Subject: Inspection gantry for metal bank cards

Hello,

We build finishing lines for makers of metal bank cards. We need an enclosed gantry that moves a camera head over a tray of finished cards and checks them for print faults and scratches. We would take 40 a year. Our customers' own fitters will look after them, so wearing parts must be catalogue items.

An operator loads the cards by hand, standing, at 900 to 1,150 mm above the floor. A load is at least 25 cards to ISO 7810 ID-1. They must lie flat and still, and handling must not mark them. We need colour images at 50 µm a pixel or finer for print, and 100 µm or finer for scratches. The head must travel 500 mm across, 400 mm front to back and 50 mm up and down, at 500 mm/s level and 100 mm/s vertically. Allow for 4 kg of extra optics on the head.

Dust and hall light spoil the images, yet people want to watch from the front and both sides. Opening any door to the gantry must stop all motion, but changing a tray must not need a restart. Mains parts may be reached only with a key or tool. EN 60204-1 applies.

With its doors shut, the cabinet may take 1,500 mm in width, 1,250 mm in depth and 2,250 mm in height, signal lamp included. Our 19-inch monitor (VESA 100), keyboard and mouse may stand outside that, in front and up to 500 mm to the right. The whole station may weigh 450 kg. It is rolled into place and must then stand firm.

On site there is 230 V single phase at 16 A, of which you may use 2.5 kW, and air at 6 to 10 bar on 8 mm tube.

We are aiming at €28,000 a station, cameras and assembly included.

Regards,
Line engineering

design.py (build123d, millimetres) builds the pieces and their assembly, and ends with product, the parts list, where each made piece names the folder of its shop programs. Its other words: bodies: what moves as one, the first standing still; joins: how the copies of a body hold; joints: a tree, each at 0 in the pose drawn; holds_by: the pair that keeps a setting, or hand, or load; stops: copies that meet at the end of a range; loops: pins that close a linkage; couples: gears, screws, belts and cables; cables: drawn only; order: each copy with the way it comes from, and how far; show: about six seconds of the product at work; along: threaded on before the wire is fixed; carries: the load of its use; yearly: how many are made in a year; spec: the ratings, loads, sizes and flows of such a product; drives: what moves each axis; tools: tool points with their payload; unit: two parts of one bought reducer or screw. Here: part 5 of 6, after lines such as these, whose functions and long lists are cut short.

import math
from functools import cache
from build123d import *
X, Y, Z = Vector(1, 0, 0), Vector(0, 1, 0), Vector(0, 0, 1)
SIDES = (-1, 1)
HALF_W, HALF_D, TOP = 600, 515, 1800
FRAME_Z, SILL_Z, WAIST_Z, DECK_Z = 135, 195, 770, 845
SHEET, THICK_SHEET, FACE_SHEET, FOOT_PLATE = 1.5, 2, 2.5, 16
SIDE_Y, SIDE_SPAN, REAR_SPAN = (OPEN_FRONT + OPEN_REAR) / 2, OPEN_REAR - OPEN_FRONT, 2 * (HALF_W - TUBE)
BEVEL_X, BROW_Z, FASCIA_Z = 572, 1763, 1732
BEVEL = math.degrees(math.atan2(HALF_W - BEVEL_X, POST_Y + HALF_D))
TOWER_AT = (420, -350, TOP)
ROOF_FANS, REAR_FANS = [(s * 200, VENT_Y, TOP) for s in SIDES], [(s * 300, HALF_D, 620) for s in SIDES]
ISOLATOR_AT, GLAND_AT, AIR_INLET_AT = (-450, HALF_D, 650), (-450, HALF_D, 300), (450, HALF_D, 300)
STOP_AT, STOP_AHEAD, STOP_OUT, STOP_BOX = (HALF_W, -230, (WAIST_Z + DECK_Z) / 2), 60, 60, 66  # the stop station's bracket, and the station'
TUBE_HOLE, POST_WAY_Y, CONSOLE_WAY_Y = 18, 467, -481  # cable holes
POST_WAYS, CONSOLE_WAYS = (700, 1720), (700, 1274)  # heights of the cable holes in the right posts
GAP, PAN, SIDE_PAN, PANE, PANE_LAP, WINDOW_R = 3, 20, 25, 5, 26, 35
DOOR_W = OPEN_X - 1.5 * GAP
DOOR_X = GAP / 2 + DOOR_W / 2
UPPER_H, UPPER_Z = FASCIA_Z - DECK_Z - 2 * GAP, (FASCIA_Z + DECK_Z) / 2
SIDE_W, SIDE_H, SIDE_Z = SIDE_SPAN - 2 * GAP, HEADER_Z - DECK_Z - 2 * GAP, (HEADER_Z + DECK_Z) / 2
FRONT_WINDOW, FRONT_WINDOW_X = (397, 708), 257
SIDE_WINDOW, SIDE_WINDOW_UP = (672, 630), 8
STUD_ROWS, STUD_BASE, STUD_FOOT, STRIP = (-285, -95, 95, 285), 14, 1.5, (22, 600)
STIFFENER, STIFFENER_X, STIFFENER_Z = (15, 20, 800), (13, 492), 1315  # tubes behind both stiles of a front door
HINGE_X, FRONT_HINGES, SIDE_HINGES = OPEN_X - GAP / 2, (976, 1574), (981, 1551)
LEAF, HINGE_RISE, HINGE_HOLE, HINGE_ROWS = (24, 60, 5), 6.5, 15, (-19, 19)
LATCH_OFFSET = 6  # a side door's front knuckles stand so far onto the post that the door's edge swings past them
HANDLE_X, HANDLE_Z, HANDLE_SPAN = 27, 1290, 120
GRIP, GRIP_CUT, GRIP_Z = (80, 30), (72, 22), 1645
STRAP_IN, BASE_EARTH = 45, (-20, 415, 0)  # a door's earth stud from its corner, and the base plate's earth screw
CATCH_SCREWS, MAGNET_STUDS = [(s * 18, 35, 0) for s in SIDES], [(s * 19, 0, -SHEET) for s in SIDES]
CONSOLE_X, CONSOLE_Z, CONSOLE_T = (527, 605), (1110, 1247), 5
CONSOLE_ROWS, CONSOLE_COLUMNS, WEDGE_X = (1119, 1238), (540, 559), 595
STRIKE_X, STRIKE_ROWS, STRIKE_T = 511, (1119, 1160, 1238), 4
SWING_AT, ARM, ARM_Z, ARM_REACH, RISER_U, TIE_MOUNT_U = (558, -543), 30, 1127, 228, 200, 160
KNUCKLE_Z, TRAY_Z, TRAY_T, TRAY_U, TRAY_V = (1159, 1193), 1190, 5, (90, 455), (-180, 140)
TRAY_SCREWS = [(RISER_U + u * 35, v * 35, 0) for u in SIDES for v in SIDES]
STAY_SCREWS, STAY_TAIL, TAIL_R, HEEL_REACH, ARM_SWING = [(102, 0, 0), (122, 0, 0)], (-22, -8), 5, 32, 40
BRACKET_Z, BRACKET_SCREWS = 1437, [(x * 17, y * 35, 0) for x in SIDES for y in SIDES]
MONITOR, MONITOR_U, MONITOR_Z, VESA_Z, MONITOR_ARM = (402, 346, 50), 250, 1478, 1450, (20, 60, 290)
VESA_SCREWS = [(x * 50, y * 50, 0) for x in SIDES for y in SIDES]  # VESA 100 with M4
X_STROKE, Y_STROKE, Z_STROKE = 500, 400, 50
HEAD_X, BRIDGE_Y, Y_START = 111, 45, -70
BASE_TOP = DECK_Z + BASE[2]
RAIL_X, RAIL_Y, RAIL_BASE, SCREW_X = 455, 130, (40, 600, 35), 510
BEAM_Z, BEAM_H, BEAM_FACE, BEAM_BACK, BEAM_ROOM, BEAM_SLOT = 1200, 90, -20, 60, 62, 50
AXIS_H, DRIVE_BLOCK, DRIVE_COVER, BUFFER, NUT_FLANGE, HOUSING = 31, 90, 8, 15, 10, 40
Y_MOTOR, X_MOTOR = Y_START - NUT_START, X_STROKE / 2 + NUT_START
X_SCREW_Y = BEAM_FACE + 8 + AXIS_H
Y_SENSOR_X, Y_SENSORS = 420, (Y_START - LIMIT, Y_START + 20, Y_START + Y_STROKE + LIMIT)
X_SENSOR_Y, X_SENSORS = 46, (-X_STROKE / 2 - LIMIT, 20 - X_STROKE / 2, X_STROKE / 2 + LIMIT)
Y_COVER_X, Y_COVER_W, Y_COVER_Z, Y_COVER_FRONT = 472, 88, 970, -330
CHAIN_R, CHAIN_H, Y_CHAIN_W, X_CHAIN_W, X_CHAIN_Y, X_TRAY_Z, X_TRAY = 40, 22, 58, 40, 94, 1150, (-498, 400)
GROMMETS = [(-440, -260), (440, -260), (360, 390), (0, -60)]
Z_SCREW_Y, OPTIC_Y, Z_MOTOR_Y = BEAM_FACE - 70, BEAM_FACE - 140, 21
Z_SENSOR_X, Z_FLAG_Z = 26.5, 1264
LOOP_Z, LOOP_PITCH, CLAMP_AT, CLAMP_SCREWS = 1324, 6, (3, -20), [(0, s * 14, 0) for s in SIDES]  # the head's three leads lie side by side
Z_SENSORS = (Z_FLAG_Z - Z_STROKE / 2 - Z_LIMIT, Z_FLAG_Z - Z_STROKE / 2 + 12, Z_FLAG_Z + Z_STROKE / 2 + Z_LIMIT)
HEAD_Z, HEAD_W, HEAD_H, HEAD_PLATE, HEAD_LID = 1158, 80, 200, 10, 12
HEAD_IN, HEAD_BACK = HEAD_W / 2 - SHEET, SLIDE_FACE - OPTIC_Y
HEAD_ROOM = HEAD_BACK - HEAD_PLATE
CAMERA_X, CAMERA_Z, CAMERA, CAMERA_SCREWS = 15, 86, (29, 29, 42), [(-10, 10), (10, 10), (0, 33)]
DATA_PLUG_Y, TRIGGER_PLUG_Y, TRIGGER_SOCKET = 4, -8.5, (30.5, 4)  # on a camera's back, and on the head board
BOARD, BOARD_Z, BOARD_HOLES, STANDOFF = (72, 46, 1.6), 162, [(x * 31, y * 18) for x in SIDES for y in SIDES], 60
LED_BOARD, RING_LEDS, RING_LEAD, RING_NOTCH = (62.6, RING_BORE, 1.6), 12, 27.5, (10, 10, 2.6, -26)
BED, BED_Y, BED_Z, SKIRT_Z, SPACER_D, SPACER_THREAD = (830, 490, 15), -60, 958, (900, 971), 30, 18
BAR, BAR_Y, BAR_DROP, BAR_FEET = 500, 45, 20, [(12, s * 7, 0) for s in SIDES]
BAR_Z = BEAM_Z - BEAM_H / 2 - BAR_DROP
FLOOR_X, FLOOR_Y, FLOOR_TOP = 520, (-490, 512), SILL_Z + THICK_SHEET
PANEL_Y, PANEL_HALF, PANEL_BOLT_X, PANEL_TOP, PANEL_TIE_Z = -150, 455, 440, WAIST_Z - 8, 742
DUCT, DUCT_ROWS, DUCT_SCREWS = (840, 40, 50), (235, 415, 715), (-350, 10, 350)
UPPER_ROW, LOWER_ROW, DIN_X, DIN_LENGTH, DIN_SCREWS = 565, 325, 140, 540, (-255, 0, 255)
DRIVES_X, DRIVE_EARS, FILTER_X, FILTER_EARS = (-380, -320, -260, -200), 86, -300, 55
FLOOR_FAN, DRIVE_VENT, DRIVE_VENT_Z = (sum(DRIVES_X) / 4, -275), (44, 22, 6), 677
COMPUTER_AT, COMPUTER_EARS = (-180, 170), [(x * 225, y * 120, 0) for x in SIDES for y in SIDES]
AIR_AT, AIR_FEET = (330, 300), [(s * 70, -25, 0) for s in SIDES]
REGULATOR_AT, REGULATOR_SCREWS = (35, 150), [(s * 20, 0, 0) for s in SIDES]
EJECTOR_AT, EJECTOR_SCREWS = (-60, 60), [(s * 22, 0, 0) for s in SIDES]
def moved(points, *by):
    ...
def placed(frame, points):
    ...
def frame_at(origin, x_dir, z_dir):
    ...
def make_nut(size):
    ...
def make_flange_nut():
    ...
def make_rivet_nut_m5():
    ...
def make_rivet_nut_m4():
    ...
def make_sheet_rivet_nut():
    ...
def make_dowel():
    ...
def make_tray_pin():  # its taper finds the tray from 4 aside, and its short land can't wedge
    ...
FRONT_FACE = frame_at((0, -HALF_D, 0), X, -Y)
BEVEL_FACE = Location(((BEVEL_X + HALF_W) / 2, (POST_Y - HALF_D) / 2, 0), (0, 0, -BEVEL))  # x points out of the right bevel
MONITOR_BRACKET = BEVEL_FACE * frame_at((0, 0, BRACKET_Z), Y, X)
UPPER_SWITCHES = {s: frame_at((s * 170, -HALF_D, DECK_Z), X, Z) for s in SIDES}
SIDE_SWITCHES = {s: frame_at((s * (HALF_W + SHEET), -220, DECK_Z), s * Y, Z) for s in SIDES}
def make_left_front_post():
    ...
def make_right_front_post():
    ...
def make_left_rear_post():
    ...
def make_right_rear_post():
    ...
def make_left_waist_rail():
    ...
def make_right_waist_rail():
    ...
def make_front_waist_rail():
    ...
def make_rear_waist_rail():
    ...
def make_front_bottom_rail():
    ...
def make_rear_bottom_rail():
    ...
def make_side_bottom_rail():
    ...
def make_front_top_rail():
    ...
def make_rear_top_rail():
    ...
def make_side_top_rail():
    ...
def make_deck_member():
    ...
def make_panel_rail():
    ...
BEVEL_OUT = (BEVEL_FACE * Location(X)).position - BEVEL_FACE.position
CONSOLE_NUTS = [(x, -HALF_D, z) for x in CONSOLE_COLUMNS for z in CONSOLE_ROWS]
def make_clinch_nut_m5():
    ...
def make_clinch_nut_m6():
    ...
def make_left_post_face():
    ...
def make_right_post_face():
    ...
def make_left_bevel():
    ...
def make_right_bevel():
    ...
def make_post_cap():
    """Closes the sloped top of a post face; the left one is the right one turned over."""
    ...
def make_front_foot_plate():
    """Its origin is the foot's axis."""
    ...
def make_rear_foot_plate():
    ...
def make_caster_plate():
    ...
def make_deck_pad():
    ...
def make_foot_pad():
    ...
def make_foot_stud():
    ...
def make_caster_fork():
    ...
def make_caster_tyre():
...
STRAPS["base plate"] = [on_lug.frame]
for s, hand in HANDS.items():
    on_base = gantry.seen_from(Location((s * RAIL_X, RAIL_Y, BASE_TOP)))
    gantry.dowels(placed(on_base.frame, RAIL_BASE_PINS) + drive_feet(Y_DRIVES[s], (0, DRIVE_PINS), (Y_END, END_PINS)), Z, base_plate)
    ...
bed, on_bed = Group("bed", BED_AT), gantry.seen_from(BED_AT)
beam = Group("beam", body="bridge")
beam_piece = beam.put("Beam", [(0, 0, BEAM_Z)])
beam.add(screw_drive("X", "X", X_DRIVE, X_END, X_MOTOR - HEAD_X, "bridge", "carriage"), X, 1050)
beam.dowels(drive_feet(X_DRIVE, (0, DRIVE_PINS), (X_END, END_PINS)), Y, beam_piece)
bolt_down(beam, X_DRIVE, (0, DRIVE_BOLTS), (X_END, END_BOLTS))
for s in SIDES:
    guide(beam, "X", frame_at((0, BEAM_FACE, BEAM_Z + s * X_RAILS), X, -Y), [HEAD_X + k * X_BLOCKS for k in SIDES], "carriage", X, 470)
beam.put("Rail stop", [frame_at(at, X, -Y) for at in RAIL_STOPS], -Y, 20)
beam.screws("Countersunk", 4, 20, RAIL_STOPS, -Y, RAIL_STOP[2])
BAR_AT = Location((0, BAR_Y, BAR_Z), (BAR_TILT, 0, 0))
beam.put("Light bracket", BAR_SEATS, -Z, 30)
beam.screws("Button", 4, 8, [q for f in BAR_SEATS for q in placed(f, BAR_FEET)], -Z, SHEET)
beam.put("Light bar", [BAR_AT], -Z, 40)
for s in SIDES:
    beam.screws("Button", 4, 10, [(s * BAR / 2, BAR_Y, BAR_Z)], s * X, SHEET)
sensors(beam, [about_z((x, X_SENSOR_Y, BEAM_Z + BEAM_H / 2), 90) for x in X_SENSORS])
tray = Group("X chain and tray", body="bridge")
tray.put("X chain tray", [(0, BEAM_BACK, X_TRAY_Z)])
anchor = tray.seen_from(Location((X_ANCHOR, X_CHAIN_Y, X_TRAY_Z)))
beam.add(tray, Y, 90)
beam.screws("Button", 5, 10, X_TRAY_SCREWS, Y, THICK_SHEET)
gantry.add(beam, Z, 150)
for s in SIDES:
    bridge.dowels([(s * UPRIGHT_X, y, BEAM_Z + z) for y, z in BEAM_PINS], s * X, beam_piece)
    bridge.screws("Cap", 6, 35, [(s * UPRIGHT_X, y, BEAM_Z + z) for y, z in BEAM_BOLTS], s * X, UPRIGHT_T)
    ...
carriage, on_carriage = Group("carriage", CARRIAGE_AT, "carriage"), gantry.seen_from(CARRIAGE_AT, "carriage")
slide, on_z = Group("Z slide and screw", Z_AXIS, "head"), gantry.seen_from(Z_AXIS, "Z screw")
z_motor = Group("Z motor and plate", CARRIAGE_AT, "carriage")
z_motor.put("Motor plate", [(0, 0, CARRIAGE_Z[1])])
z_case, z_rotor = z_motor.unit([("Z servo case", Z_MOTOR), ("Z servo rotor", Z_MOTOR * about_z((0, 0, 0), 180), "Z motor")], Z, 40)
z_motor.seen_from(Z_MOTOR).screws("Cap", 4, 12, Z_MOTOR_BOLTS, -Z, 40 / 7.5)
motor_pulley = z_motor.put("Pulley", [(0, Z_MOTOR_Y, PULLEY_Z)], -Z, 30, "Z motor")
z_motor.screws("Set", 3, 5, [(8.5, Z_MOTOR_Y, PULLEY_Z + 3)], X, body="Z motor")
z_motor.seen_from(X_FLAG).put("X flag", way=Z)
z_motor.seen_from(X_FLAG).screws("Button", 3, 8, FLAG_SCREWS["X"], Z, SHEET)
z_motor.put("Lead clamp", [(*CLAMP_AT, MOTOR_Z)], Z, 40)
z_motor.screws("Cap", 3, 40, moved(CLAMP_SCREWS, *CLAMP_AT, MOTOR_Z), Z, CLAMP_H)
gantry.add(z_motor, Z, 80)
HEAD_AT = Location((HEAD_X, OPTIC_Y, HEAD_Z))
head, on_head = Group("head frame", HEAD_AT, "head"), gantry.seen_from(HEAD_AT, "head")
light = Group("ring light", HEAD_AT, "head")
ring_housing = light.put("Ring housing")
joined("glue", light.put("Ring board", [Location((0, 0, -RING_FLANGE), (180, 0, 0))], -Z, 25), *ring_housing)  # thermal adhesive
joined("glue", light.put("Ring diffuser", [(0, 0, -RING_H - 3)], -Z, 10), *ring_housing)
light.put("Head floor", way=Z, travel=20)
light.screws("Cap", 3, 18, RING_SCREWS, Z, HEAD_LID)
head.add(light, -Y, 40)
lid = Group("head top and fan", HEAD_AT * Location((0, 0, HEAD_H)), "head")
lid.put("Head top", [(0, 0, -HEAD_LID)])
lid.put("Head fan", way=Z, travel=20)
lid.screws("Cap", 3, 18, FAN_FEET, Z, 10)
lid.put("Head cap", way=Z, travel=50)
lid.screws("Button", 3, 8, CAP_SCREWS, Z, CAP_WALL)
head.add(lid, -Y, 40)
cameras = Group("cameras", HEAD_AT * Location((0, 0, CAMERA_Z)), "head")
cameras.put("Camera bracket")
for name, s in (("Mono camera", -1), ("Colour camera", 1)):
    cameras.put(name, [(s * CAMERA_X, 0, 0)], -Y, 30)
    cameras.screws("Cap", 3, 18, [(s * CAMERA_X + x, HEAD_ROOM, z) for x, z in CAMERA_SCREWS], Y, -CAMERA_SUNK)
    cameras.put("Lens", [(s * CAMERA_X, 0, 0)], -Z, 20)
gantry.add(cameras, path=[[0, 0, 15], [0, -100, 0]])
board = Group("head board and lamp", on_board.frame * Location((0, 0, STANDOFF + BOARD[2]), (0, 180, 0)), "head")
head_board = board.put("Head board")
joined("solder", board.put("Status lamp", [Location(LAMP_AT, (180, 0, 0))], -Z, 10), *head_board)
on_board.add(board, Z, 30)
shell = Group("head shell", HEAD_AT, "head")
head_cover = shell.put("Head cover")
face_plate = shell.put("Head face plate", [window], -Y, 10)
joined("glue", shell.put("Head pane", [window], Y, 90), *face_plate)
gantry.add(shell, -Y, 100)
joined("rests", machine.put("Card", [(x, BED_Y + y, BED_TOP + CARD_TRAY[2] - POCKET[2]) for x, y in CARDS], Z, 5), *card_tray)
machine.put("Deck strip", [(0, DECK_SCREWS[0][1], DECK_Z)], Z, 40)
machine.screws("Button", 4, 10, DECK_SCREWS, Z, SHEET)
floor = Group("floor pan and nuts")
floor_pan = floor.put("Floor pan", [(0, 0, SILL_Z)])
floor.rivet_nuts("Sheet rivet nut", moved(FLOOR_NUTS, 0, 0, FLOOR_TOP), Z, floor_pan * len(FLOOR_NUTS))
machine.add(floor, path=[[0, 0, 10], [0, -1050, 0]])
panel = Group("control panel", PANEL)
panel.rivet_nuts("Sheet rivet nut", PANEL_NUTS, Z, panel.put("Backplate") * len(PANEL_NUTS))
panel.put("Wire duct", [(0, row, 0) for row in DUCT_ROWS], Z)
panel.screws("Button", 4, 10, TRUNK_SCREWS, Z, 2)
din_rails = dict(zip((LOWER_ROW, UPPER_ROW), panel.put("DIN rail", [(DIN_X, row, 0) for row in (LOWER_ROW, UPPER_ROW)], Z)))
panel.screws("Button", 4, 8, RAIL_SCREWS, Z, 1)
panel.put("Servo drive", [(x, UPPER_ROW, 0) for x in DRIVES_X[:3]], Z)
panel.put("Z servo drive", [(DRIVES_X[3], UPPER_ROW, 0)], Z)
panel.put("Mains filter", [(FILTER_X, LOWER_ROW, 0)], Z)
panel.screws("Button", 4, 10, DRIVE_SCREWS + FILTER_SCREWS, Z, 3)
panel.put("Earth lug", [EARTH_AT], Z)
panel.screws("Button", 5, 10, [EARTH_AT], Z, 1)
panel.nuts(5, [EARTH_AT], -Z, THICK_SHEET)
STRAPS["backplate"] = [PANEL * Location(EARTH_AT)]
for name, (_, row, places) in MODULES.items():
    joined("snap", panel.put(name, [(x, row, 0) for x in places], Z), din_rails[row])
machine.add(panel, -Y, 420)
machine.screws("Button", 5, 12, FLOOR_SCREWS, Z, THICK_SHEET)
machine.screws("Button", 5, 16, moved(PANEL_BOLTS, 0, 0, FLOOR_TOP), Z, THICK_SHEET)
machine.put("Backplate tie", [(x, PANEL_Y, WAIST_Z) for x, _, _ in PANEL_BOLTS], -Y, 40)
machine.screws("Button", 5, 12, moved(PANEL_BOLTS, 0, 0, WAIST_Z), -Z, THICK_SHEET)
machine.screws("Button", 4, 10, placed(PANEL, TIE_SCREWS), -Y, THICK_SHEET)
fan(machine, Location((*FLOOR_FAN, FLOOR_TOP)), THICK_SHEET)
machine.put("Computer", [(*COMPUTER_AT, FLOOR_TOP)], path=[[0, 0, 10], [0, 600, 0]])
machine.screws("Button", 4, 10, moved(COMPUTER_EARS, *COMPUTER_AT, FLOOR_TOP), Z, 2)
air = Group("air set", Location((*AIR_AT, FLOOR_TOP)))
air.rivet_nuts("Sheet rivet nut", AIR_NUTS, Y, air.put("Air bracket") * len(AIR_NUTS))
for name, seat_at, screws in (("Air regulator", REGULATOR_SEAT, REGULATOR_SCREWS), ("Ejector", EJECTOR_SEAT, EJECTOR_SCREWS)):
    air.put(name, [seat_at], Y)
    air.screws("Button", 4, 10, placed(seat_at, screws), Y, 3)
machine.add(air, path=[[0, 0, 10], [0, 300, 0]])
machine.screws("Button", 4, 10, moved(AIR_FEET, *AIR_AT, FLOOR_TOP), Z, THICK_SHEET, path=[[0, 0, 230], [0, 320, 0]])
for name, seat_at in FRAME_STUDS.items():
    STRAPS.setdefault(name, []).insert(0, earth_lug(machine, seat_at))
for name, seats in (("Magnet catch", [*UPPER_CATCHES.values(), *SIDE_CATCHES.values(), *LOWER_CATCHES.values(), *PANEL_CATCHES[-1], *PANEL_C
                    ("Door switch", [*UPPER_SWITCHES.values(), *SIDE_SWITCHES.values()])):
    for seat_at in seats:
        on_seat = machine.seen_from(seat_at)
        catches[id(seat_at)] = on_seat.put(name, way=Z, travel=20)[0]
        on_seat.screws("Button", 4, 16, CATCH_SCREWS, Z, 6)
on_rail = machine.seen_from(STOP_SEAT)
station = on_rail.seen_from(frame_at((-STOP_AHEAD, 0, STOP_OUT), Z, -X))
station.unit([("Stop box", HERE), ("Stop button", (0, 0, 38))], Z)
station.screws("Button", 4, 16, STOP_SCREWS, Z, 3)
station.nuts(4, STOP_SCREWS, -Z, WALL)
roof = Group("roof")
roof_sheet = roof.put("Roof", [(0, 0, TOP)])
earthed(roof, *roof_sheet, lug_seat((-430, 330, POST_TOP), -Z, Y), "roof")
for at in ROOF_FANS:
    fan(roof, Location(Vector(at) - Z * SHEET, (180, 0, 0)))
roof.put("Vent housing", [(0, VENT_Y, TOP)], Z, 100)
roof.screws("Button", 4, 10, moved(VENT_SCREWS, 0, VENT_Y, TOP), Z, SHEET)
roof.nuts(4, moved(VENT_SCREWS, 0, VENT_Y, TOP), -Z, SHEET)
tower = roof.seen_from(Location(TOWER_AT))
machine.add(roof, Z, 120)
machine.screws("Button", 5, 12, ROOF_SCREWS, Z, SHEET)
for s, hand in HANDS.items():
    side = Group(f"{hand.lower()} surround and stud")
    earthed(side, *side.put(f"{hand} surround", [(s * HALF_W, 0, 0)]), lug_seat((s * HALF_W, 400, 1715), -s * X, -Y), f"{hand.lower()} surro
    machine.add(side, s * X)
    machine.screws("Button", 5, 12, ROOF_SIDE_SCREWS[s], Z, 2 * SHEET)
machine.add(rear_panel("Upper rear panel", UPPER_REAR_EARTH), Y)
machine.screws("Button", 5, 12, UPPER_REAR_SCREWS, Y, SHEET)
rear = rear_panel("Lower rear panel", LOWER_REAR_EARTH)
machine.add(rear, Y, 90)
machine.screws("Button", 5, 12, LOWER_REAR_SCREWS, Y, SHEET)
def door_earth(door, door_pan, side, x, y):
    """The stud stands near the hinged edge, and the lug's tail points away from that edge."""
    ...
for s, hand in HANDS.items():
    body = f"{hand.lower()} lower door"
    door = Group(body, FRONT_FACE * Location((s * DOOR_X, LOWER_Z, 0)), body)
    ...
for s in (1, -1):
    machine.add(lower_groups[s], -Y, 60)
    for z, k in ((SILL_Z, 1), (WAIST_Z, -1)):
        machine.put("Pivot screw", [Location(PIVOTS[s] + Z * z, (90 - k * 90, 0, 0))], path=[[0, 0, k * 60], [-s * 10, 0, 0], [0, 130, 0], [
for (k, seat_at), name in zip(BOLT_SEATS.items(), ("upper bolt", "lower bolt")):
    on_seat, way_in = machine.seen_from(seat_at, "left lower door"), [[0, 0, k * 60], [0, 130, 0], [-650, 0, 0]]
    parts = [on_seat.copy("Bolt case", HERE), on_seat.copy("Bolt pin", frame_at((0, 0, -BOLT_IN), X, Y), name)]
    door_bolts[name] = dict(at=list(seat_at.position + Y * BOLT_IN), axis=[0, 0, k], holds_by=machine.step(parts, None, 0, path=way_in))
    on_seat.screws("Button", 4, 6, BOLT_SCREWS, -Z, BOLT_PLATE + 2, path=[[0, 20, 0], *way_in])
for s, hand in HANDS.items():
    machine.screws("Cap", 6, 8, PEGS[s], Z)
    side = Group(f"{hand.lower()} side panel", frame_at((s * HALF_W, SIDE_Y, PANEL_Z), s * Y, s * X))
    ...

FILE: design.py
# ---- Glazed doors
def glaze(door, door_pan, switch_at, name, window, x, y):
    """The studs are welded on before the coat; they carry the pane and the magnet of the door's switch."""
    at_switch = door.seen_from(door.frame.inverse() * switch_at * frame_at((0, 0, 17.5), X, -Y))
    joined("weld", [door_pan], *door.put("Weld stud", studs(window, x, y), -Z, 30))
    joined("weld", at_switch.put("Weld stud", MAGNET_STUDS, -Z, 30), door_pan)
    at_switch.put("Switch magnet", [(0, 0, -SHEET - PANE)], -Z, 30)
    at_switch.nuts(4, MAGNET_STUDS, -Z, PANE + 3)
    door.put(name, [(x, y, 0)], -Z, 30)
    door.put("Pane strip", [seat_at * Location((0, 0, -PANE)) for seat_at in strip_seats(window, x, y)], -Z, 30)
    door.nuts(4, studs(window, x, y), -Z, PANE + THICK_SHEET)


def hinge(door, kind, place, pin=None):
    """Screws a hinge to its door; the frame leaf lies toward the place's +x."""
    on_hinge = door.seen_from(place)
    parts = [(f"{kind} frame leaf", HERE, "frame"), (f"{kind} door leaf", HERE)]
    pin_at = (on_hinge.frame * Location((0, 0, HINGE_RISE))).position + Z * LEAF[1] / 2
    copies = on_hinge.unit(parts + [("Latch pin", on_hinge.frame.inverse() * frame_at(pin_at, Plane(door.frame).z_dir, Z), pin)] * bool(pin), Z, 20)
    if pin:
        latch_pins[pin] = dict(at=list(pin_at), holds_by=copies[::2])
    seats = [(-HINGE_HOLE - LATCH_OFFSET * bool(pin), y, 0) for y in HINGE_ROWS]
    on_hinge.screws("Countersunk", 5, 12, seats, Z, LEAF[2])
    on_hinge.nuts(5, seats, -Z, SHEET)
    return on_hinge.frame


def hang(door, hinges, way, screw):
    machine.add(door, way, 80)
    for frame in hinges:
        machine.seen_from(frame).screws("Countersunk", 5, screw, [(HINGE_HOLE, y, 0) for y in HINGE_ROWS], Z, LEAF[2])


upper_doors, side_doors, latch_pins = {}, {}, {}
CHECK_FOOT, CHECK_WAY = CHECK_PIN + Z * (DECK_Z + GAP + SHEET), (CHECK_POST - CHECK_PIN).normalized()
for k in (0, 1):
    machine.put("Pivot washer", [CHECK_POST + Z * (DECK_Z + k * GAP)], Z, 10)
for s, hand in HANDS.items():
    body = f"{hand.lower()} upper door"
    door = Group(body, FRONT_FACE * Location((s * DOOR_X, UPPER_Z, 0)), body)
    upper_doors[s] = door.put(f"{hand} upper door")[0]
    stiles = [frame_at((s * (x - DOOR_X), STIFFENER_Z - UPPER_Z, -SHEET - STIFFENER[1] / 2), X, Y) for x in STIFFENER_X]
    joined("weld", door.put("Door stiffener", stiles, -Z, 30), upper_doors[s])  # stitch welds
    if s > 0:
        on_flange = door.seen_from(door.frame.inverse() * frame_at(CHECK_FOOT, CHECK_WAY, Z))
        joined("weld", on_flange.put("Weld stud", [Location((0, 0, 0), (180, 0, 0))], Z, 20), upper_doors[s])
        door_stay = on_flange.put("Door stay", [(0, 0, STUD_FOOT)], Z, 20, "door stay")
        on_flange.put("Cam washer", [(0, 0, PANE)], Z, 15)
        on_flange.nuts(4, [(0, 0, PANE)], Z, 1)
    door_earth(door, upper_doors[s], s, DOOR_W / 2 - STRAP_IN, STRAP_IN - UPPER_H / 2)
    glaze(door, upper_doors[s], UPPER_SWITCHES[s], "Front pane", FRONT_WINDOW, *window_middle(s))
    door.put("Bow handle", [(s * (HANDLE_X - DOOR_X), HANDLE_Z - UPPER_Z, 0)], Z, 20)
    door.screws("Button", 5, 10, handle_screws(s), -Z, SHEET)
    if s > 0:
        door.put("Door strike", [(STRIKE_X - DOOR_X, CONSOLE_MIDDLE - UPPER_Z, 0)], Z, 20)
        door.screws("Button", 5, 12, STRIKE_SCREWS, Z, STRIKE_T)
        door.nuts(5, STRIKE_SCREWS, -Z, SHEET)
    hang(door, [hinge(door, "Hinge", about_z((s * (HINGE_X - DOOR_X), z - UPPER_Z, 0), 90 - s * 90)) for z in FRONT_HINGES], -Y, 12)
    if s > 0:
        stay_screw = machine.put("Stay screw", [CHECK_POST + Z * DECK_Z], path=[[0, 0, 250], [0, 130, 0], [320, 0, 0]])

    # A side door swings on its rear hinges once the pins of the front pair are lifted
    body = f"{hand.lower()} side door"
    door = Group(body, frame_at((s * (HALF_W + SHEET), SIDE_Y, SIDE_Z), s * Y, s * X), body)
    side_doors[s] = door.put("Side door")[0]
    door_earth(door, side_doors[s], s, SIDE_W / 2 - STRAP_IN, STRAP_IN - SIDE_H / 2)
    glaze(door, side_doors[s], SIDE_SWITCHES[s], "Side pane", SIDE_WINDOW, 0, SIDE_WINDOW_UP)
    joined("snap", door.put("Door pull", [(0, GRIP_Z - SIDE_Z, 0)], Z, 20), side_doors[s])
    fittings = []
    for level, z in zip(("lower", "upper"), SIDE_HINGES):
        for kind, k, pin in (("Hinge", s, None), ("Latch", -s, f"{hand.lower()} {level} pin")):
            fittings.append(hinge(door, kind, about_z((k * ((SIDE_W + GAP) / 2 + LATCH_OFFSET * bool(pin)), z - SIDE_Z, 0), 90 - k * 90), pin))
    hang(door, fittings, s * X, 16)

# ---- Console
CONSOLE_AT = about_z((*SWING_AT, 0), -BEVEL)
bracket = Group("console bracket")
console_plate = bracket.put("Console plate", [frame_at((SWING_AT[0], -HALF_D, CONSOLE_MIDDLE), X, -Y)])
knuckle = bracket.put("Arm knuckle", [(*SWING_AT, KNUCKLE_Z[0])], -Y)
joined("weld", knuckle, *console_plate)
joined("press", bracket.put("Arm bush", [(*SWING_AT, KNUCKLE_Z[0] + 1)], Z, 40), *knuckle)
bracket.put("Console wedge", [(BEVEL_X, -HALF_D, CONSOLE_MIDDLE)], Y)
bracket.screws("Button", 6, 16, [(WEDGE_X, -HALF_D, z) for z in CONSOLE_ROWS], -Y, CONSOLE_T)
machine.add(bracket, -Y)
machine.screws("Button", 6, 12, CONSOLE_NUTS, -Y, CONSOLE_T)
joined("snap", machine.put("Post grommet", [BEVEL_FACE * frame_at((0, 0, CONSOLE_WAYS[1]), Y, X)], BEVEL_OUT, 15), *bevel)

arm, on_arm = Group("keyboard arm", CONSOLE_AT, "keyboard arm"), machine.seen_from(CONSOLE_AT, "keyboard arm")
swing_arm = arm.put("Swing arm", [(0, 0, ARM_Z + ARM / 2)])
joined("weld", arm.put("Arm sleeve", [(0, 0, ARM_Z)], Z), *swing_arm)
riser = arm.put("Tray riser", [(RISER_U, 0, ARM_TOP)], Z)
joined("weld", riser, *swing_arm, *arm.put("Tray flange", [(RISER_U, 0, RISER_TOP)], Z))
joined("press", arm.put("Arm plug", [(ARM_REACH, 0, ARM_Z + ARM / 2)], X, 20), *swing_arm)
keyboard_tray = arm.put("Keyboard tray", [(0, 0, TRAY_Z)], Z)
arm.screws("Countersunk", 5, 16, TRAY_SCREWS, Z, STAY_Z)
joined("glue", arm.put("Tray bumper", [(TRAY_U[0], TRAY_V[0], TRAY_Z)], (-X - Y).normalized(), 40), *keyboard_tray)
joined("glue", arm.put("Tie mount", [Location((TIE_MOUNT_U, 0, ARM_Z), (180, 0, 0))], -Z, 10), *swing_arm)
arm_stay = arm.put("Arm stay", [(0, 0, STAY_Z)], Z)
arm.screws("Button", 5, 16, moved(STAY_SCREWS, 0, 0, TRAY_Z), -Z)
machine.add(arm, -Y, 80)
arm_washers = on_arm.put("Arm washer", [(0, 0, ARM_TOP), (0, 0, KNUCKLE_Z[1])], -Y, 40)
on_arm.put("Pivot bolt washer", [(0, 0, STAY_Z + STAY_T)], Z, 20)
on_arm.put("Pivot bolt", [(0, 0, STAY_Z + STAY_T + 2)], Z, 102)
on_arm.put("Pivot bolt washer", [(0, 0, ARM_Z - 2)], -Z, 30)
on_arm.nuts(10, [(0, 0, ARM_Z)], -Z, 2)  # sets the arm's friction

holder, on_bevel = Group("monitor bracket", BEVEL_FACE), machine.seen_from(BEVEL_FACE)
wall_plate = holder.put("Monitor wall plate", [BEVEL_FACE.inverse() * MONITOR_BRACKET])
monitor_arm = holder.put("Monitor arm", [(8, 0, VESA_Z)], X)
joined("weld", monitor_arm, *wall_plate, *holder.put("Monitor plate", [frame_at((MONITOR_U, -MONITOR_ARM[0] / 2, VESA_Z), X, -Y)], -Y))
on_bevel.add(holder, X)
machine.seen_from(MONITOR_BRACKET).screws("Cap", 5, 14, BRACKET_SCREWS, Z, 8)
MONITOR_AT = frame_at((MONITOR_U, -MONITOR_ARM[0] / 2 - 3, MONITOR_Z), X, -Y)
on_bevel.unit([("Monitor", MONITOR_AT), ("Screen", MONITOR_AT)], -Y, 300)
on_bevel.seen_from(MONITOR_AT).screws("Button", 4, 10, moved(VESA_SCREWS, 0, VESA_Z - MONITOR_Z), -Z, 3)
joined("rests", on_arm.put("Keyboard", [(240, -112, STAY_Z)], Z, 30) + on_arm.put("Mouse", [(420, -105, STAY_Z)], Z, 40), *keyboard_tray)



CABLES = []
MAINS, POWER, SIGNAL, DATA, EARTH, AIR, CORD = ("#4a4d50 rubber", "#e2701c rubber", "#2c2e30 rubber", "#2f7d4a rubber", "#a9bd22 rubber", "#3d8fd6 plastic", "black rubber")


def legs(d, *route):
    """Straight legs with bends of over three diameters; a body's name among the points says what carries the rest."""
    body, stops = "frame", []
    for item in route:
        if isinstance(item, str):
            body = item
        else:
            stops.append((body, Vector(item)))
    ways = [(b - a).normalized() for (_, a), (_, b) in zip(stops, stops[1:])]
    through = [(*stops[0], ways[0])]
    for (body, corner), before, after in zip(stops[1:], ways, ways[1:]):
        reach = 3.3 * d * math.tan(math.radians(before.get_angle(after)) / 2)
        through += [(body, corner - before * reach, before), (body, corner + after * reach, after)] if reach > 0.3 else [(body, corner, after)]
    return [*through, (*stops[-1], ways[-1])]


def lead(d, finish, *route, beyond=()):
    """A cable along its route; from there it hangs in a free bow to the route beyond, if it has one."""
    through = legs(d, *route) + (legs(d, *beyond) if beyond else [])
    CABLES.append({"d": d, "finish": finish, "through": [[body, [round(v, 2) for v in at], [round(v, 4) for v in way]] for body, at, way in through]})


def twin(body, *route):
    """A red and a black core, side by side."""
    for s, finish in zip(SIDES, ("#c0281e rubber", CORD)):
        lead(1.3, finish, body, *moved(route, s * 0.65, 0, s * 0.65))


# ---- On the backplate each wire leaves its unit's top or bottom through a slot of the nearest duct
UNITS = {**{name: (row, size[1]) for name, (size, row, _) in MODULES.items()}, "Drive": (UPPER_ROW, 160), "Mains filter": (LOWER_ROW, 94)}
LANES = {row: [(PANEL_Y - depth, row + up, k) for k, (up, depth) in enumerate((up, depth) for up in (0, 5, -5) for depth in (12, 17.5, 23, 28.5, 34))] for row in DUCT_ROWS}
ABOVE, BELOW = 1, -1


def next_lane(unit, side):
    lanes = LANES[DUCT_ROWS[(UNITS[unit][0] == UPPER_ROW) + (side == ABOVE)]]
    lanes.append(lanes.pop(0))
    return lanes[-1]


def terminal(unit, x, side, lane):
    row, height = UNITS[unit]
    return [(x, lane[0], row + side * height / 2), (x, *lane[:2])]


def link(d, finish, first, second):
    lane = next_lane(first[0], first[2])
    lead(d, finish, *terminal(*first, lane), *terminal(*second, lane)[::-1])


def out_of_duct(unit, x, side, end, y):
    """From a terminal along its duct, out at the left or right end and past the backplate to y."""
    lane = next_lane(unit, side)
    clear = end * (PANEL_HALF + 12 + 3.5 * lane[2])
    return [*terminal(unit, x, side, lane), (clear, *lane[:2]), (clear, y, lane[1])]


def drive_socket(k, socket):
    """The way out of a drive's power, encoder or bus socket."""
    at = Vector(DRIVES_X[k], PANEL_Y - 147, UPPER_ROW + (-45, 5, 35)[socket])
    return [at, at - Y * (52 - 12 * socket)]


def up_through(grommet, dx, dy, top):
    x, y = GROMMETS[grommet]
    return [(x + dx, y + dy, WAIST_Z + 20), (x + dx, y + dy, top)]


def daisy(d, points):
    for a, b in zip(points, points[1:]):
        lead(d, SIGNAL, *a, *b)


lead(9.5, CORD, Vector(GLAND_AT) + (0, 90, -160), Vector(GLAND_AT) + Y * 90, Vector(GLAND_AT) - Y * 45, Vector(ISOLATOR_AT) + (0, -45, -30))

lead(5.5, MAINS, *out_of_duct("Leakage breaker", -60, BELOW, -1, 300), Vector(ISOLATOR_AT) + (0, -130, 0), Vector(ISOLATOR_AT) - Y * 60)
link(4, MAINS, ("Leakage breaker", -60, ABOVE), ("Breaker", -100, ABOVE))
link(4, MAINS, ("Breaker", -100, BELOW), ("Mains filter", -280, BELOW))
link(4, MAINS, ("Mains filter", -280, ABOVE), ("Contactor", 0, ABOVE))
link(4, MAINS, ("Contactor", 0, BELOW), ("Contactor", 60, BELOW))
for x in DRIVES_X:
    link(4, MAINS, ("Contactor", 60, ABOVE), ("Drive", x, BELOW))
    link(4, MAINS, ("Terminal row", 280, ABOVE), ("Drive", x, BELOW))
link(4, MAINS, ("Mains filter", -320, ABOVE), ("Terminal row", 240, ABOVE))
link(4, MAINS, ("Terminal row", 260, ABOVE), ("Power supply", 320, BELOW))
COMPUTER_BACK = Vector(COMPUTER_AT[0] + 215, COMPUTER_AT[1], FLOOR_TOP + 100)
lead(5.5, MAINS, *out_of_duct("Terminal row", 240, BELOW, 1, COMPUTER_AT[1] - 120), COMPUTER_BACK + (80, -120, 0), COMPUTER_BACK - Y * 120)


# ---- Earth, 2.5 mm2; the leads of doors and lift-out panels hang in a loop
def off_lug(lug, slack):
    return placed(lug, [(0, -19, 3), (0, -40, 3), (0, -70, 22), *[(0, -slack, 22)] * (slack > 70)])


lead(3.5, EARTH, Vector(GLAND_AT) + (-5, -20, 0), *off_lug(*STRAPS.pop("supply"), 70)[::-1])
for name, (on_frame, on_other) in STRAPS.items():
    slack, between = 190 if name.endswith(("door", "side panel")) else 70, [(-515, PANEL_Y - 25, 320)] * (name == "backplate")
    lead(3.5, EARTH, *off_lug(on_frame, slack), *between, name if name in BODIES else "frame", *off_lug(on_other, slack)[::-1])

# ---- 24 V, safety circuit and bus
link(4, SIGNAL, ("Power supply", 340, BELOW), ("Terminal row", 300, ABOVE))
for unit, x, side in (("Motion controller", 20, BELOW), ("Strobe controller", 100, BELOW), ("Ethernet switch", 200, BELOW), ("Safety relay", 120, ABOVE)):
    link(4, SIGNAL, ("Terminal row", 300, ABOVE), (unit, x, side))
link(4, SIGNAL, ("Safety relay", 120, ABOVE), ("Door relay", 200, ABOVE))
for x in DRIVES_X:  # safe torque off
    link(4, SIGNAL, ("Door relay", 200, ABOVE), ("Drive", x, BELOW))
link(4, SIGNAL, ("Door relay", 200, BELOW), ("Brake relay", 160, BELOW))
link(4, SIGNAL, ("Brake relay", 160, ABOVE), ("Drive", DRIVES_X[3], BELOW))
for unit, x in (("Safety relay", 120), ("Door relay", 200)):
    link(4, SIGNAL, (unit, x, ABOVE), ("Motion controller", -20, BELOW))
for x in (-20, 80):
    link(4, SIGNAL, ("Safety relay", 120, BELOW), ("Contactor", x, BELOW))
link(4, SIGNAL, ("Motion controller", 20, ABOVE), ("Strobe controller", 80, ABOVE))
link(4, DATA, ("Motion controller", 0, ABOVE), ("Ethernet switch", 180, ABOVE))
link(4, DATA, ("Motion controller", -100, ABOVE), ("Drive", DRIVES_X[3], ABOVE))
for k in range(3):
    lead(4, DATA, *moved(drive_socket(k, 2), 4, 0, 0), *moved(drive_socket(k + 1, 2), -4, 0, 0)[::-1])
lead(5, DATA, *out_of_duct("Ethernet switch", 220, ABOVE, 1, COMPUTER_AT[1] - 80), COMPUTER_BACK + (120, -80, 40), COMPUTER_BACK + (0, -80, 40))
lead(4, SIGNAL, *out_of_duct("Safety relay", 120, BELOW, 1, STOP_AT[1]), Vector(STOP_AT) - X * 85, Vector(STOP_AT) + X * STOP_OUT, station.frame.position)

# ---- Y motors, Y sensors and door switches rise through the front grommets
DECK_LEAD = BASE_TOP + 3
for k, s in enumerate(SIDES):
    for socket, d, finish in ((0, 6, POWER), (1, 5, DATA)):
        start, out = drive_socket(k, socket)
        plug, dy = Vector(s * (SCREW_X - 8), Y_MOTOR + SERVO_PLUGS[socket], BASE_TOP + AXIS_H + 36), 9 - 18 * socket
        loom = [out + X * 14 * (1 - socket) + Z * (130 - 50 * socket), (s * 400, out.Y, 700 + 10 * socket)] if s > 0 else [out + (-45, 0, 60)]
        lead(d, finish, start, out, *loom, *up_through(k, s * 6, dy, plug.Z), plug - X * s * 22, plug)
    beside = [(s * (Y_SENSOR_X - 14.5), y, DECK_LEAD) for y in Y_SENSORS]
    lead(4, SIGNAL, *out_of_duct("Motion controller", -80 + 20 * k, ABOVE, s, -240), *up_through(k, -s * 9, 6, BASE_TOP + 30), (s * 400, -190, BASE_TOP + 12), Vector(beside[0]) - Y * 50, beside[0])
    daisy(4, [[p] for p in beside])
    for dx, end in ((-8, [(s * 400, -420, DECK_LEAD), (s * 300, -480, DECK_LEAD), (s * 183, -480, DECK_LEAD)]), (0, [(s * 406, -365, DECK_LEAD), (s * 566, -365, DECK_LEAD), (s * 566, -233, DECK_LEAD)])):
        lead(4, SIGNAL, *out_of_duct("Door relay", 200, BELOW, s, -265 + dx), *up_through(k, s * (dx - 3), -6, BASE_TOP + 25), (end[0][0], -290, BASE_TOP + 16), *end)


# ---- Into the Y chain, and from there to the bridge, the X chain and the carriage
def through_chain(start, along, lower, ahead, moving):
    """From the anchor round the loop to the moving end."""
    middle, side = start - along * lower + Z * CHAIN_R, CHAIN_R / math.cos(math.radians(22.5))
    loop = [middle - along * side * math.sin(a) - Z * side * math.cos(a) for a in map(math.radians, (22.5, 67.5, 112.5, 157.5))]
    return [start, moving, *loop, start + along * ahead + Z * 2 * CHAIN_R]


def to_bridge(k, source):
    """Lane k of nine, from the left."""
    x, dx, dy = Y_COVER_X + 5.6 * (k - 4), 9 * (k // 3 - 1), 9 * (1 - k % 3)
    gx, gy = GROMMETS[2]
    floor, ahead = Y_COVER_Z + 2 + CHAIN_H / 2, BRIDGE_Y - Y_ANCHOR
    high, low = floor + 8 * (2 - k // 3), 745 - 8 * (k // 3)
    return [*source, (Vector(source[-1]).X, gy + dy, low), (gx + dx, gy + dy, low), (gx + dx, gy + dy, high), (x, gy + dy, high), (x, Y_ANCHOR + 80, floor),
            *through_chain(Vector(x, Y_ANCHOR, floor), Y, chain_lower(Y_STROKE, ahead), ahead, "bridge")]


def from_drive(k, socket):
    start, out = drive_socket(k, socket)
    z, x = 725 + 8 * (2 * (k - 2) + socket), 490 + 8 * (2 * (k - 2) + socket)
    return [start, out, (out.X + 14 * (1 - socket), out.Y, z), (x, out.Y, z), (x, PANEL_Y + 100, z)]


def to_carriage(k, source):
    route, y = to_bridge(k, source), X_CHAIN_Y + 6.3 * (k - 2)
    end, floor = route[-1], X_TRAY_Z + 2 + CHAIN_H / 2
    return [*route, (end.X, y, end.Z), (end.X, y, floor), *through_chain(Vector(X_ANCHOR, y, floor), X, chain_lower(X_STROKE, HEAD_X), HEAD_X, "carriage")]


for k, socket, d, finish in ((5, 1, 5, DATA), (6, 0, 6, POWER)):
    route, plug = to_bridge(k, from_drive(2, socket)), Vector(X_MOTOR - SERVO_PLUGS[socket], X_SCREW_Y + 42, BEAM_Z)
    end, y = route[-1], 135 - 15 * socket
    lead(d, finish, *route, (end.X, y, end.Z), *[(end.X, y, BEAM_Z)] * (1 - socket), (plug.X, y, BEAM_Z), plug)
route = to_bridge(7, out_of_duct("Motion controller", -40, ABOVE, 1, PANEL_Y + 100))
beside, end = [(x, X_SENSOR_Y + 14.5, BEAM_Z + BEAM_H / 2 + 2.5) for x in X_SENSORS[::-1]], route[-1]
lead(4, SIGNAL, *route, (end.X, 145, end.Z), (end.X, 145, beside[0][2]), (end.X, *beside[0][1:]), beside[0])
daisy(4, [["bridge", p] for p in beside])
for k, socket, d, finish in ((3, 0, 5.5, POWER), (4, 1, 5, DATA)):  # the power cable also carries the brake's pair
    route, plug = to_carriage(k, from_drive(3, socket)), Vector(HEAD_X, Z_MOTOR_Y + 32, MOTOR_Z - SMALL_PLUGS[socket])
    end = route[-1]
    lead(d, finish, *route, (HEAD_X + 40, end.Y, end.Z), (HEAD_X + 40, end.Y, plug.Z), (HEAD_X, end.Y, plug.Z), plug)
route = to_bridge(8, out_of_duct("Strobe controller", 120, ABOVE, 1, PANEL_Y + 100))
end, socket = route[-1], placed(BAR_AT, [(BAR / 2 - 30, 9, 0)])[0]
lead(4, SIGNAL, *route, (end.X, BAR_Y + 27, end.Z), (end.X, BAR_Y + 27, BAR_Z + 8), (socket.X, BAR_Y + 27, BAR_Z + 8), socket)

# The head's leads are high-flex ones. Between the clamp on the motor plate and the head's grommet they hang in a level bow, which takes the Z stroke
BOARD_FACE, WINDOW_Z = HEAD_ROOM - STANDOFF, CABLE_WINDOW[2]
for k, unit, x, finish in ((0, "Ethernet switch", 200, DATA), (1, "Motion controller", 0, SIGNAL), (2, "Ethernet switch", 200, DATA)):
    route, lane, across = to_carriage(k, out_of_duct(unit, x, ABOVE, 1, PANEL_Y + 100)), (k - 1) * LOOP_PITCH, (k - 1) * CAMERA_X
    end, riser, y, bend = route[-1], HEAD_X + 32 + lane, CLAMP_AT[1] - lane, HEAD_BACK + 25 + lane
    inside = [(0, BOARD_FACE + 7, WINDOW_Z)] if k == 1 else [(lane, HEAD_ROOM - 7, WINDOW_Z), (across, DATA_PLUG_Y, WINDOW_Z), (across, DATA_PLUG_Y, CAMERA_Z + CAMERA[2] + 8)]
    lead(5, finish, *route, (riser, end.Y, end.Z), (riser, end.Y, LOOP_Z), (riser, y, LOOP_Z), (HEAD_X + CLAMP_AT[0] - 6, y, LOOP_Z),
         beyond=["head", *placed(HEAD_AT, [(lane - 17, bend, WINDOW_Z), (lane, bend, WINDOW_Z), *inside])])

# ---- In the head
twin("head", *placed(HEAD_AT, [(-20, BOARD_FACE + 3, BOARD_Z - BOARD[1] / 2), (-20, BOARD_FACE + 3, 132), (-27, -RING_LEAD, 110), (-27, -RING_LEAD, 28), (0, -RING_LEAD, 28), (0, -RING_LEAD, 7 - RING_FLANGE)]))
twin("head", *placed(HEAD_AT, [(-8, BOARD_FACE + 7, BOARD_Z + 17), (-8, -6, BOARD_Z + 17), (-8, -6, HEAD_H)]))
for s in SIDES:  # camera triggers
    x, z = s * TRIGGER_SOCKET[0], BOARD_Z + TRIGGER_SOCKET[1]
    twin("head", *placed(HEAD_AT, [(x, BOARD_FACE + 7, z), (x, TRIGGER_PLUG_Y, z), (s * CAMERA_X, TRIGGER_PLUG_Y, z - 14), (s * CAMERA_X, TRIGGER_PLUG_Y, CAMERA_Z + CAMERA[2] + 8)]))
beside = placed(HEAD_AT, [(Z_SENSOR_X - 14, HEAD_BACK + 1.7, z - HEAD_Z) for z in Z_SENSORS[::-1]])
twin("head", *placed(HEAD_AT, [(7.5, BOARD_FACE + 7, BOARD_Z - 8), (7.5, 10, BOARD_Z - 8), (SENSOR_LEAD_X, 27, WINDOW_Z), (SENSOR_LEAD_X, HEAD_BACK + 6.5, WINDOW_Z), (SENSOR_LEAD_X, HEAD_BACK + 4, 150)]), beside[0])
for a, b in zip(beside, beside[1:]):
    twin("head", a, b)

# ---- Fans and signal tower
lane, (x, y) = next_lane("Terminal row", BELOW), FLOOR_FAN
lead(4, SIGNAL, *terminal("Terminal row", 340, BELOW, lane), (x + 110, *lane[:2]), (x + 110, y, lane[1]), (x + 60, y, FLOOR_TOP + 12))
for s, at in zip(SIDES, REAR_FANS):
    lead(4, SIGNAL, *out_of_duct("Terminal row", 340, BELOW, s, 200), (s * 420, 230, 560), (s * 400, HALF_D - 12, at[2]), Vector(at) + (s * 60, -12, 0))
to_roof_fans = [[(x, y + 150, z - 50), (x, y + 60, z - 14)] for x, y, z in ROOF_FANS]
for dy, source, end in ((4.2, ("Terminal row", 360, BELOW), to_roof_fans[0]), (0, ("Terminal row", 360, BELOW), to_roof_fans[1]),
                        (-4.2, ("Motion controller", -20, ABOVE), [(*TOWER_AT[:2], TOP - 50), Vector(TOWER_AT) + Z * TOWER_BASE])):
    y = POST_WAY_Y + dy
    lead(4, SIGNAL, *out_of_duct(*source, 1, y - 100), (500, y, POST_WAYS[0]), (570, y, POST_WAYS[0]), (570, y, POST_WAYS[1]), (490, y, POST_WAYS[1]), (470, y - 80, TOP - 50), *end)

# ---- Air and vacuum
REGULATOR, EJECTOR = (Vector(AIR_AT[0] + x, AIR_AT[1] + 32, FLOOR_TOP + z) for x, z in (REGULATOR_AT, EJECTOR_AT))
lead(8, AIR, Vector(AIR_INLET_AT) - Y * 10, Vector(AIR_INLET_AT) - Y * 70, REGULATOR + (100, 0, -35), REGULATOR + (55, 0, -35))
lead(6, AIR, REGULATOR + (-55, 0, -35), (EJECTOR.X, EJECTOR.Y, REGULATOR.Z - 35), EJECTOR + Z * 30)
lead(6, AIR, EJECTOR - X * 14, EJECTOR - X * 70, EJECTOR + (-70, 0, 330), (0, BED_Y, 640), (0, BED_Y, BED_Z - 6))
lead(4, SIGNAL, *out_of_duct("Motion controller", 0, BELOW, 1, AIR_AT[1] + 20), EJECTOR + (30, -12, 200), EJECTOR + (30, -12, 15), EJECTOR + (14, -12, 15))
lead(4, SIGNAL, *out_of_duct("Motion controller", -60, BELOW, 1, REGULATOR.Y + 4), REGULATOR + (40, 4, 90), REGULATOR + (40, 4, -5))  # pressure switch


# ---- Console
def to_console(source, a, b):
    """Up inside the right post face and out of its grommet; a and b place the lead in the bundle."""
    y, z = CONSOLE_WAY_Y + a, CONSOLE_WAYS[0] + b
    return [*source, (490, y, z), (555 + b, y, z), *placed(BEVEL_FACE, [(-24 - b, a, CONSOLE_WAYS[1] - 80), (-24 - b, a, CONSOLE_WAYS[1] + b), (16, a, CONSOLE_WAYS[1] + b)])]


def from_computer(k):
    start = COMPUTER_BACK + (0, 20 * k - 40, 50)
    return [start, start + X * 100, (522 - 6 * k, PANEL_Y + 60, 460), (522 - 6 * k, -380, 460)]


for source, a, b, u in ((out_of_duct("Terminal row", 260, BELOW, 1, -380), 2.4, 2.4, 320), (from_computer(0), 2.4, -2.4, 332)):  # the monitor's mains and video
    lead(4.5, CORD, *to_console(source, a, b), *placed(BEVEL_FACE, [(90, 14 + b, 1222), (220, 30 + b, 1216), (u - 20, 20, 1220), (u + 12, 12, 1290), (u, 12, 1385), (u, -13, 1385)]))
lead(3, CORD, *to_console(from_computer(1), -2.4, 2.4), "keyboard arm", *placed(CONSOLE_AT, [(60, 10, 1240), (110, -30, 1232), (150, -36, STAY_Z + 10), (165, -57, STAY_Z + 8)]))
lead(3, CORD, *to_console(from_computer(2), -2.4, -2.4), *placed(CONSOLE_AT, [(34, 58, 1250), (34, 58, 1174)]), "keyboard arm",
     *placed(CONSOLE_AT, [(62, -16, 1174), (84, -34, STAY_Z + 3), (110, -44, STAY_Z + 2), (380, -46, STAY_Z + 2), (420, -25, STAY_Z + 4), (420, -50, STAY_Z + 4)]))


if __name__ == "__main__":
    assembly = Compound(children=[
        *[place * make_left_front_post() for place in AT["Left front post"]],  # Left front post
        *[place * make_front_waist_rail() for place in AT["Front waist rail"]],  # Front waist rail
        *[place * make_right_front_post() for place in AT["Right front post"]],  # Right front post
        *[place * make_front_bottom_rail() for place in AT["Front bottom rail"]],  # Front bottom rail
        *[place * make_front_top_rail() for place in AT["Front top rail"]],  # Front top rail
        *[place * make_left_waist_rail() for place in AT["Left waist rail"]],  # Left waist rail
        *[place * make_left_rear_post() for place in AT["Left rear post"]],  # Left rear post
        *[place * make_side_bottom_rail() for place in AT["Side bottom rail"]],  # Side bottom rail
        *[place * make_side_top_rail() for place in AT["Side top rail"]],  # Side top rail
        *[place * make_front_foot_plate() for place in AT["Front foot plate"]],  # Front foot plate
        *[place * make_rear_foot_plate() for place in AT["Rear foot plate"]],  # Rear foot plate
        *[place * make_left_post_face() for place in AT["Left post face"]],  # Left post face
        *[place * make_clinch_nut_m5() for place in AT["Clinch nut M5"]],  # Clinch nut M5
        *[place * make_left_bevel() for place in AT["Left bevel"]],  # Left bevel
        *[place * make_post_cap() for place in AT["Post cap"]],  # Post cap
        *[place * make_right_waist_rail() for place in AT["Right waist rail"]],  # Right waist rail
        *[place * make_right_rear_post() for place in AT["Right rear post"]],  # Right rear post
        *[place * make_right_post_face() for place in AT["Right post face"]],  # Right post face
        *[place * make_clinch_nut_m6() for place in AT["Clinch nut M6"]],  # Clinch nut M6
        *[place * make_right_bevel() for place in AT["Right bevel"]],  # Right bevel
        *[place * make_rear_bottom_rail() for place in AT["Rear bottom rail"]],  # Rear bottom rail
        *[place * make_rear_waist_rail() for place in AT["Rear waist rail"]],  # Rear waist rail
        *[place * make_rear_top_rail() for place in AT["Rear top rail"]],  # Rear top rail
        *[place * make_panel_rail() for place in AT["Panel rail"]],  # Panel rail
        *[place * make_deck_member() for place in AT["Deck member"]],  # Deck member
        *[place * make_deck_pad() for place in AT["Deck pad"]],  # Deck pad
        *[place * make_caster_plate() for place in AT["Caster plate"]],  # Caster plate
        *[place * make_earth_stud() for place in AT["Earth stud"]],  # Earth stud
        *[place * make_rivet_nut_m5() for place in AT["Rivet nut M5"]],  # Rivet nut M5
        *[place * make_rivet_nut_m4() for place in AT["Rivet nut M4"]],  # Rivet nut M4
        *[place * make_tube_grommet() for place in AT["Tube grommet"]],  # Tube grommet
        *[place * make_post_grommet() for place in AT["Post grommet"]],  # Post grommet
        *[place * make_caster_fork() for place in AT["Caster fork"]],  # Caster fork

        *[place * make_caster_tyre() for place in AT["Caster tyre"]],  # Caster tyre
        *[place * make_caster_hub() for place in AT["Caster hub"]],  # Caster hub
        *[place * make_foot_pad() for place in AT["Foot pad"]],  # Foot pad
        *[place * make_foot_stud() for place in AT["Foot stud"]],  # Foot stud
        *[place * make_nut(16) for place in AT["Nut M16"]],  # Nut M16
        *[place * make_base_plate() for place in AT["Base plate"]],  # Base plate
        *[place * make_deck_grommet() for place in AT["Deck grommet"]],  # Deck grommet
        *[place * make_earth_lug() for place in AT["Earth lug"]],  # Earth lug
        *[place * make_dowel() for place in AT["Dowel 6x20"]],  # Dowel 6x20
        *[place * make_rail_base() for place in AT["Rail base"]],  # Rail base
        *[place * make_y_rail() for place in AT["Y rail"]],  # Y rail
        *[place * make_y_block() for place in AT["Y block"]],  # Y block
        *[place * make_drive_block() for place in AT["Drive block"]],  # Drive block
        *[place * make_fixed_inner_ring() for place in AT["Fixed inner ring"]],  # Fixed inner ring
        *[place * make_fixed_outer_ring() for place in AT["Fixed outer ring"]],  # Fixed outer ring
        *[place * make_bearing_cover() for place in AT["Bearing cover"]],  # Bearing cover
        *[place * make_buffer() for place in AT["Buffer"]],  # Buffer
        *[place * make_y_screw() for place in AT["Y screw"]],  # Y screw
        *[place * make_y_nut() for place in AT["Y nut"]],  # Y nut
        *[place * make_y_nut_housing() for place in AT["Y nut housing"]],  # Y nut housing
        *[place * make_bearing_spacer() for place in AT["Bearing spacer"]],  # Bearing spacer
        *[place * make_bearing_nut() for place in AT["Bearing nut"]],  # Bearing nut
        *[place * make_coupling() for place in AT["Coupling"]],  # Coupling
        *[place * make_servo_case() for place in AT["Servo case"]],  # Servo case
        *[place * make_servo_rotor() for place in AT["Servo rotor"]],  # Servo rotor
        *[place * make_end_block() for place in AT["End block"]],  # End block
        *[place * make_floating_inner_ring() for place in AT["Floating inner ring"]],  # Floating inner ring
        *[place * make_floating_outer_ring() for place in AT["Floating outer ring"]],  # Floating outer ring
        *[place * make_screw_clip() for place in AT["Screw clip"]],  # Screw clip
        *[place * make_slot_sensor() for place in AT["Slot sensor"]],  # Slot sensor
        *[place * make_saddle() for place in AT["Saddle"]],  # Saddle
        *[place * make_y_flag() for place in AT["Y flag"]],  # Y flag
        *[place * make_left_y_cover() for place in AT["Left Y cover"]],  # Left Y cover
        *[place * make_upright() for place in AT["Upright"]],  # Upright
        *[place * make_right_y_cover() for place in AT["Right Y cover"]],  # Right Y cover
        *[place * make_y_chain_anchor() for place in AT["Y chain anchor"]],  # Y chain anchor
        *[place * make_y_chain() for place in AT["Y chain"]],  # Y chain
        *[place * make_y_chain_bracket() for place in AT["Y chain bracket"]],  # Y chain bracket
        *[place * make_nut(4) for place in AT["Nut M4"]],  # Nut M4
        *[place * make_bed_plate() for place in AT["Bed plate"]],  # Bed plate
        *[place * make_tray_pin() for place in AT["Tray pin"]],  # Tray pin
        *[place * make_tray_seal() for place in AT["Tray seal"]],  # Tray seal
        *[place * make_vacuum_fitting() for place in AT["Vacuum fitting"]],  # Vacuum fitting
        *[place * make_bed_skirt() for place in AT["Bed skirt"]],  # Bed skirt
        *[place * make_front_comb() for place in AT["Front comb"]],  # Front comb
        *[place * make_side_comb() for place in AT["Side comb"]],  # Side comb
        *[place * make_bed_spacer() for place in AT["Bed spacer"]],  # Bed spacer
        *[place * make_card_tray() for place in AT["Card tray"]],  # Card tray
        *[place * make_beam() for place in AT["Beam"]],  # Beam
        *[place * make_x_screw() for place in AT["X screw"]],  # X screw
        *[place * make_x_nut() for place in AT["X nut"]],  # X nut
        *[place * make_x_nut_housing() for place in AT["X nut housing"]],  # X nut housing
        *[place * make_x_rail() for place in AT["X rail"]],  # X rail
        *[place * make_x_block() for place in AT["X block"]],  # X block
        *[place * make_rail_stop() for place in AT["Rail stop"]],  # Rail stop
        *[place * make_light_bracket() for place in AT["Light bracket"]],  # Light bracket
        *[place * make_light_bar() for place in AT["Light bar"]],  # Light bar
        *[place * make_x_chain_tray() for place in AT["X chain tray"]],  # X chain tray
        *[place * make_x_chain_anchor() for place in AT["X chain anchor"]],  # X chain anchor
        *[place * make_x_chain() for place in AT["X chain"]],  # X chain
        *[place * make_end_cover() for place in AT["End cover"]],  # End cover
        *[place * make_carriage() for place in AT["Carriage"]],  # Carriage
        *[place * make_z_bearing_block() for place in AT["Z bearing block"]],  # Z bearing block
        *[place * make_z_pad() for place in AT["Z pad"]],  # Z pad
        *[place * make_z_inner_ring() for place in AT["Z inner ring"]],  # Z inner ring
        *[place * make_z_outer_ring() for place in AT["Z outer ring"]],  # Z outer ring
        *[place * make_z_bearing_cover() for place in AT["Z bearing cover"]],  # Z bearing cover
        *[place * make_z_rail() for place in AT["Z rail"]],  # Z rail
        *[place * make_z_block() for place in AT["Z block"]],  # Z block
        *[place * make_z_flag() for place in AT["Z flag"]],  # Z flag
        *[place * make_z_slide() for place in AT["Z slide"]],  # Z slide
        *[place * make_z_screw() for place in AT["Z screw"]],  # Z screw
        *[place * make_z_nut() for place in AT["Z nut"]],  # Z nut
        *[place * make_z_bearing_nut() for place in AT["Z bearing nut"]],  # Z bearing nut
        *[place * make_driven_pulley() for place in AT["Driven pulley"]],  # Driven pulley
        *[place * make_pulley() for place in AT["Pulley"]],  # Pulley
        *[place * make_motor_plate() for place in AT["Motor plate"]],  # Motor plate
        *[place * make_z_servo_case() for place in AT["Z servo case"]],  # Z servo case
        *[place * make_z_servo_rotor() for place in AT["Z servo rotor"]],  # Z servo rotor
        *[place * make_x_flag() for place in AT["X flag"]],  # X flag
        *[place * make_lead_clamp() for place in AT["Lead clamp"]],  # Lead clamp
        *[place * make_belt() for place in AT["Belt"]],  # Belt
        *[place * make_x_chain_bracket() for place in AT["X chain bracket"]],  # X chain bracket
        *[place * make_head_plate() for place in AT["Head plate"]],  # Head plate
        *[place * make_head_grommet() for place in AT["Head grommet"]],  # Head grommet
        *[place * make_ring_housing() for place in AT["Ring housing"]],  # Ring housing
        *[place * make_ring_board() for place in AT["Ring board"]],  # Ring board
        *[place * make_ring_diffuser() for place in AT["Ring diffuser"]],  # Ring diffuser
        *[place * make_head_floor() for place in AT["Head floor"]],  # Head floor
        *[place * make_head_top() for place in AT["Head top"]],  # Head top
        *[place * make_head_fan() for place in AT["Head fan"]],  # Head fan
        *[place * make_head_cap() for place in AT["Head cap"]],  # Head cap
        *[place * make_camera_bracket() for place in AT["Camera bracket"]],  # Camera bracket
        *[place * make_mono_camera() for place in AT["Mono camera"]],  # Mono camera
        *[place * make_lens() for place in AT["Lens"]],  # Lens
        *[place * make_colour_camera() for place in AT["Colour camera"]],  # Colour camera
        *[place * make_board_pillar() for place in AT["Board pillar"]],  # Board pillar
        *[place * make_head_board() for place in AT["Head board"]],  # Head board
        *[place * make_status_lamp() for place in AT["Status lamp"]],  # Status lamp
        *[place * make_head_cover() for place in AT["Head cover"]],  # Head cover
        *[place * make_head_face_plate() for place in AT["Head face plate"]],  # Head face plate
        *[place * make_head_pane() for place in AT["Head pane"]],  # Head pane
        *[place * make_left_hood() for place in AT["Left hood"]],  # Left hood
        *[place * make_right_hood() for place in AT["Right hood"]],  # Right hood
        *[place * make_card() for place in AT["Card"]],  # Card
        *[place * make_deck_strip() for place in AT["Deck strip"]],  # Deck strip
        *[place * make_floor_pan() for place in AT["Floor pan"]],  # Floor pan
        *[place * make_sheet_rivet_nut() for place in AT["Sheet rivet nut"]],  # Sheet rivet nut
        *[place * make_backplate() for place in AT["Backplate"]],  # Backplate
        *[place * make_wire_duct() for place in AT["Wire duct"]],  # Wire duct
        *[place * make_din_rail() for place in AT["DIN rail"]],  # DIN rail
        *[place * make_servo_drive() for place in AT["Servo drive"]],  # Servo drive
        *[place * make_z_servo_drive() for place in AT["Z servo drive"]],  # Z servo drive
        *[place * make_mains_filter() for place in AT["Mains filter"]],  # Mains filter
        *[place * make_flange_nut() for place in AT["Flange nut"]],  # Flange nut
        *[place * make_breaker() for place in AT["Breaker"]],  # Breaker
        *[place * make_leakage_breaker() for place in AT["Leakage breaker"]],  # Leakage breaker
        *[place * make_contactor() for place in AT["Contactor"]],  # Contactor
        *[place * make_safety_relay() for place in AT["Safety relay"]],  # Safety relay
        *[place * make_brake_relay() for place in AT["Brake relay"]],  # Brake relay
        *[place * make_door_relay() for place in AT["Door relay"]],  # Door relay
        *[place * make_terminal_row() for place in AT["Terminal row"]],  # Terminal row
        *[place * make_motion_controller() for place in AT["Motion controller"]],  # Motion controller
        *[place * make_strobe_controller() for place in AT["Strobe controller"]],  # Strobe controller
        *[place * make_ethernet_switch() for place in AT["Ethernet switch"]],  # Ethernet switch
        *[place * make_power_supply() for place in AT["Power supply"]],  # Power supply
        *[place * make_backplate_tie() for place in AT["Backplate tie"]],  # Backplate tie
        *[place * make_fan() for place in AT["Fan"]],  # Fan
        *[place * make_fan_filter() for place in AT["Fan filter"]],  # Fan filter
        *[place * make_fan_guard() for place in AT["Fan guard"]],  # Fan guard
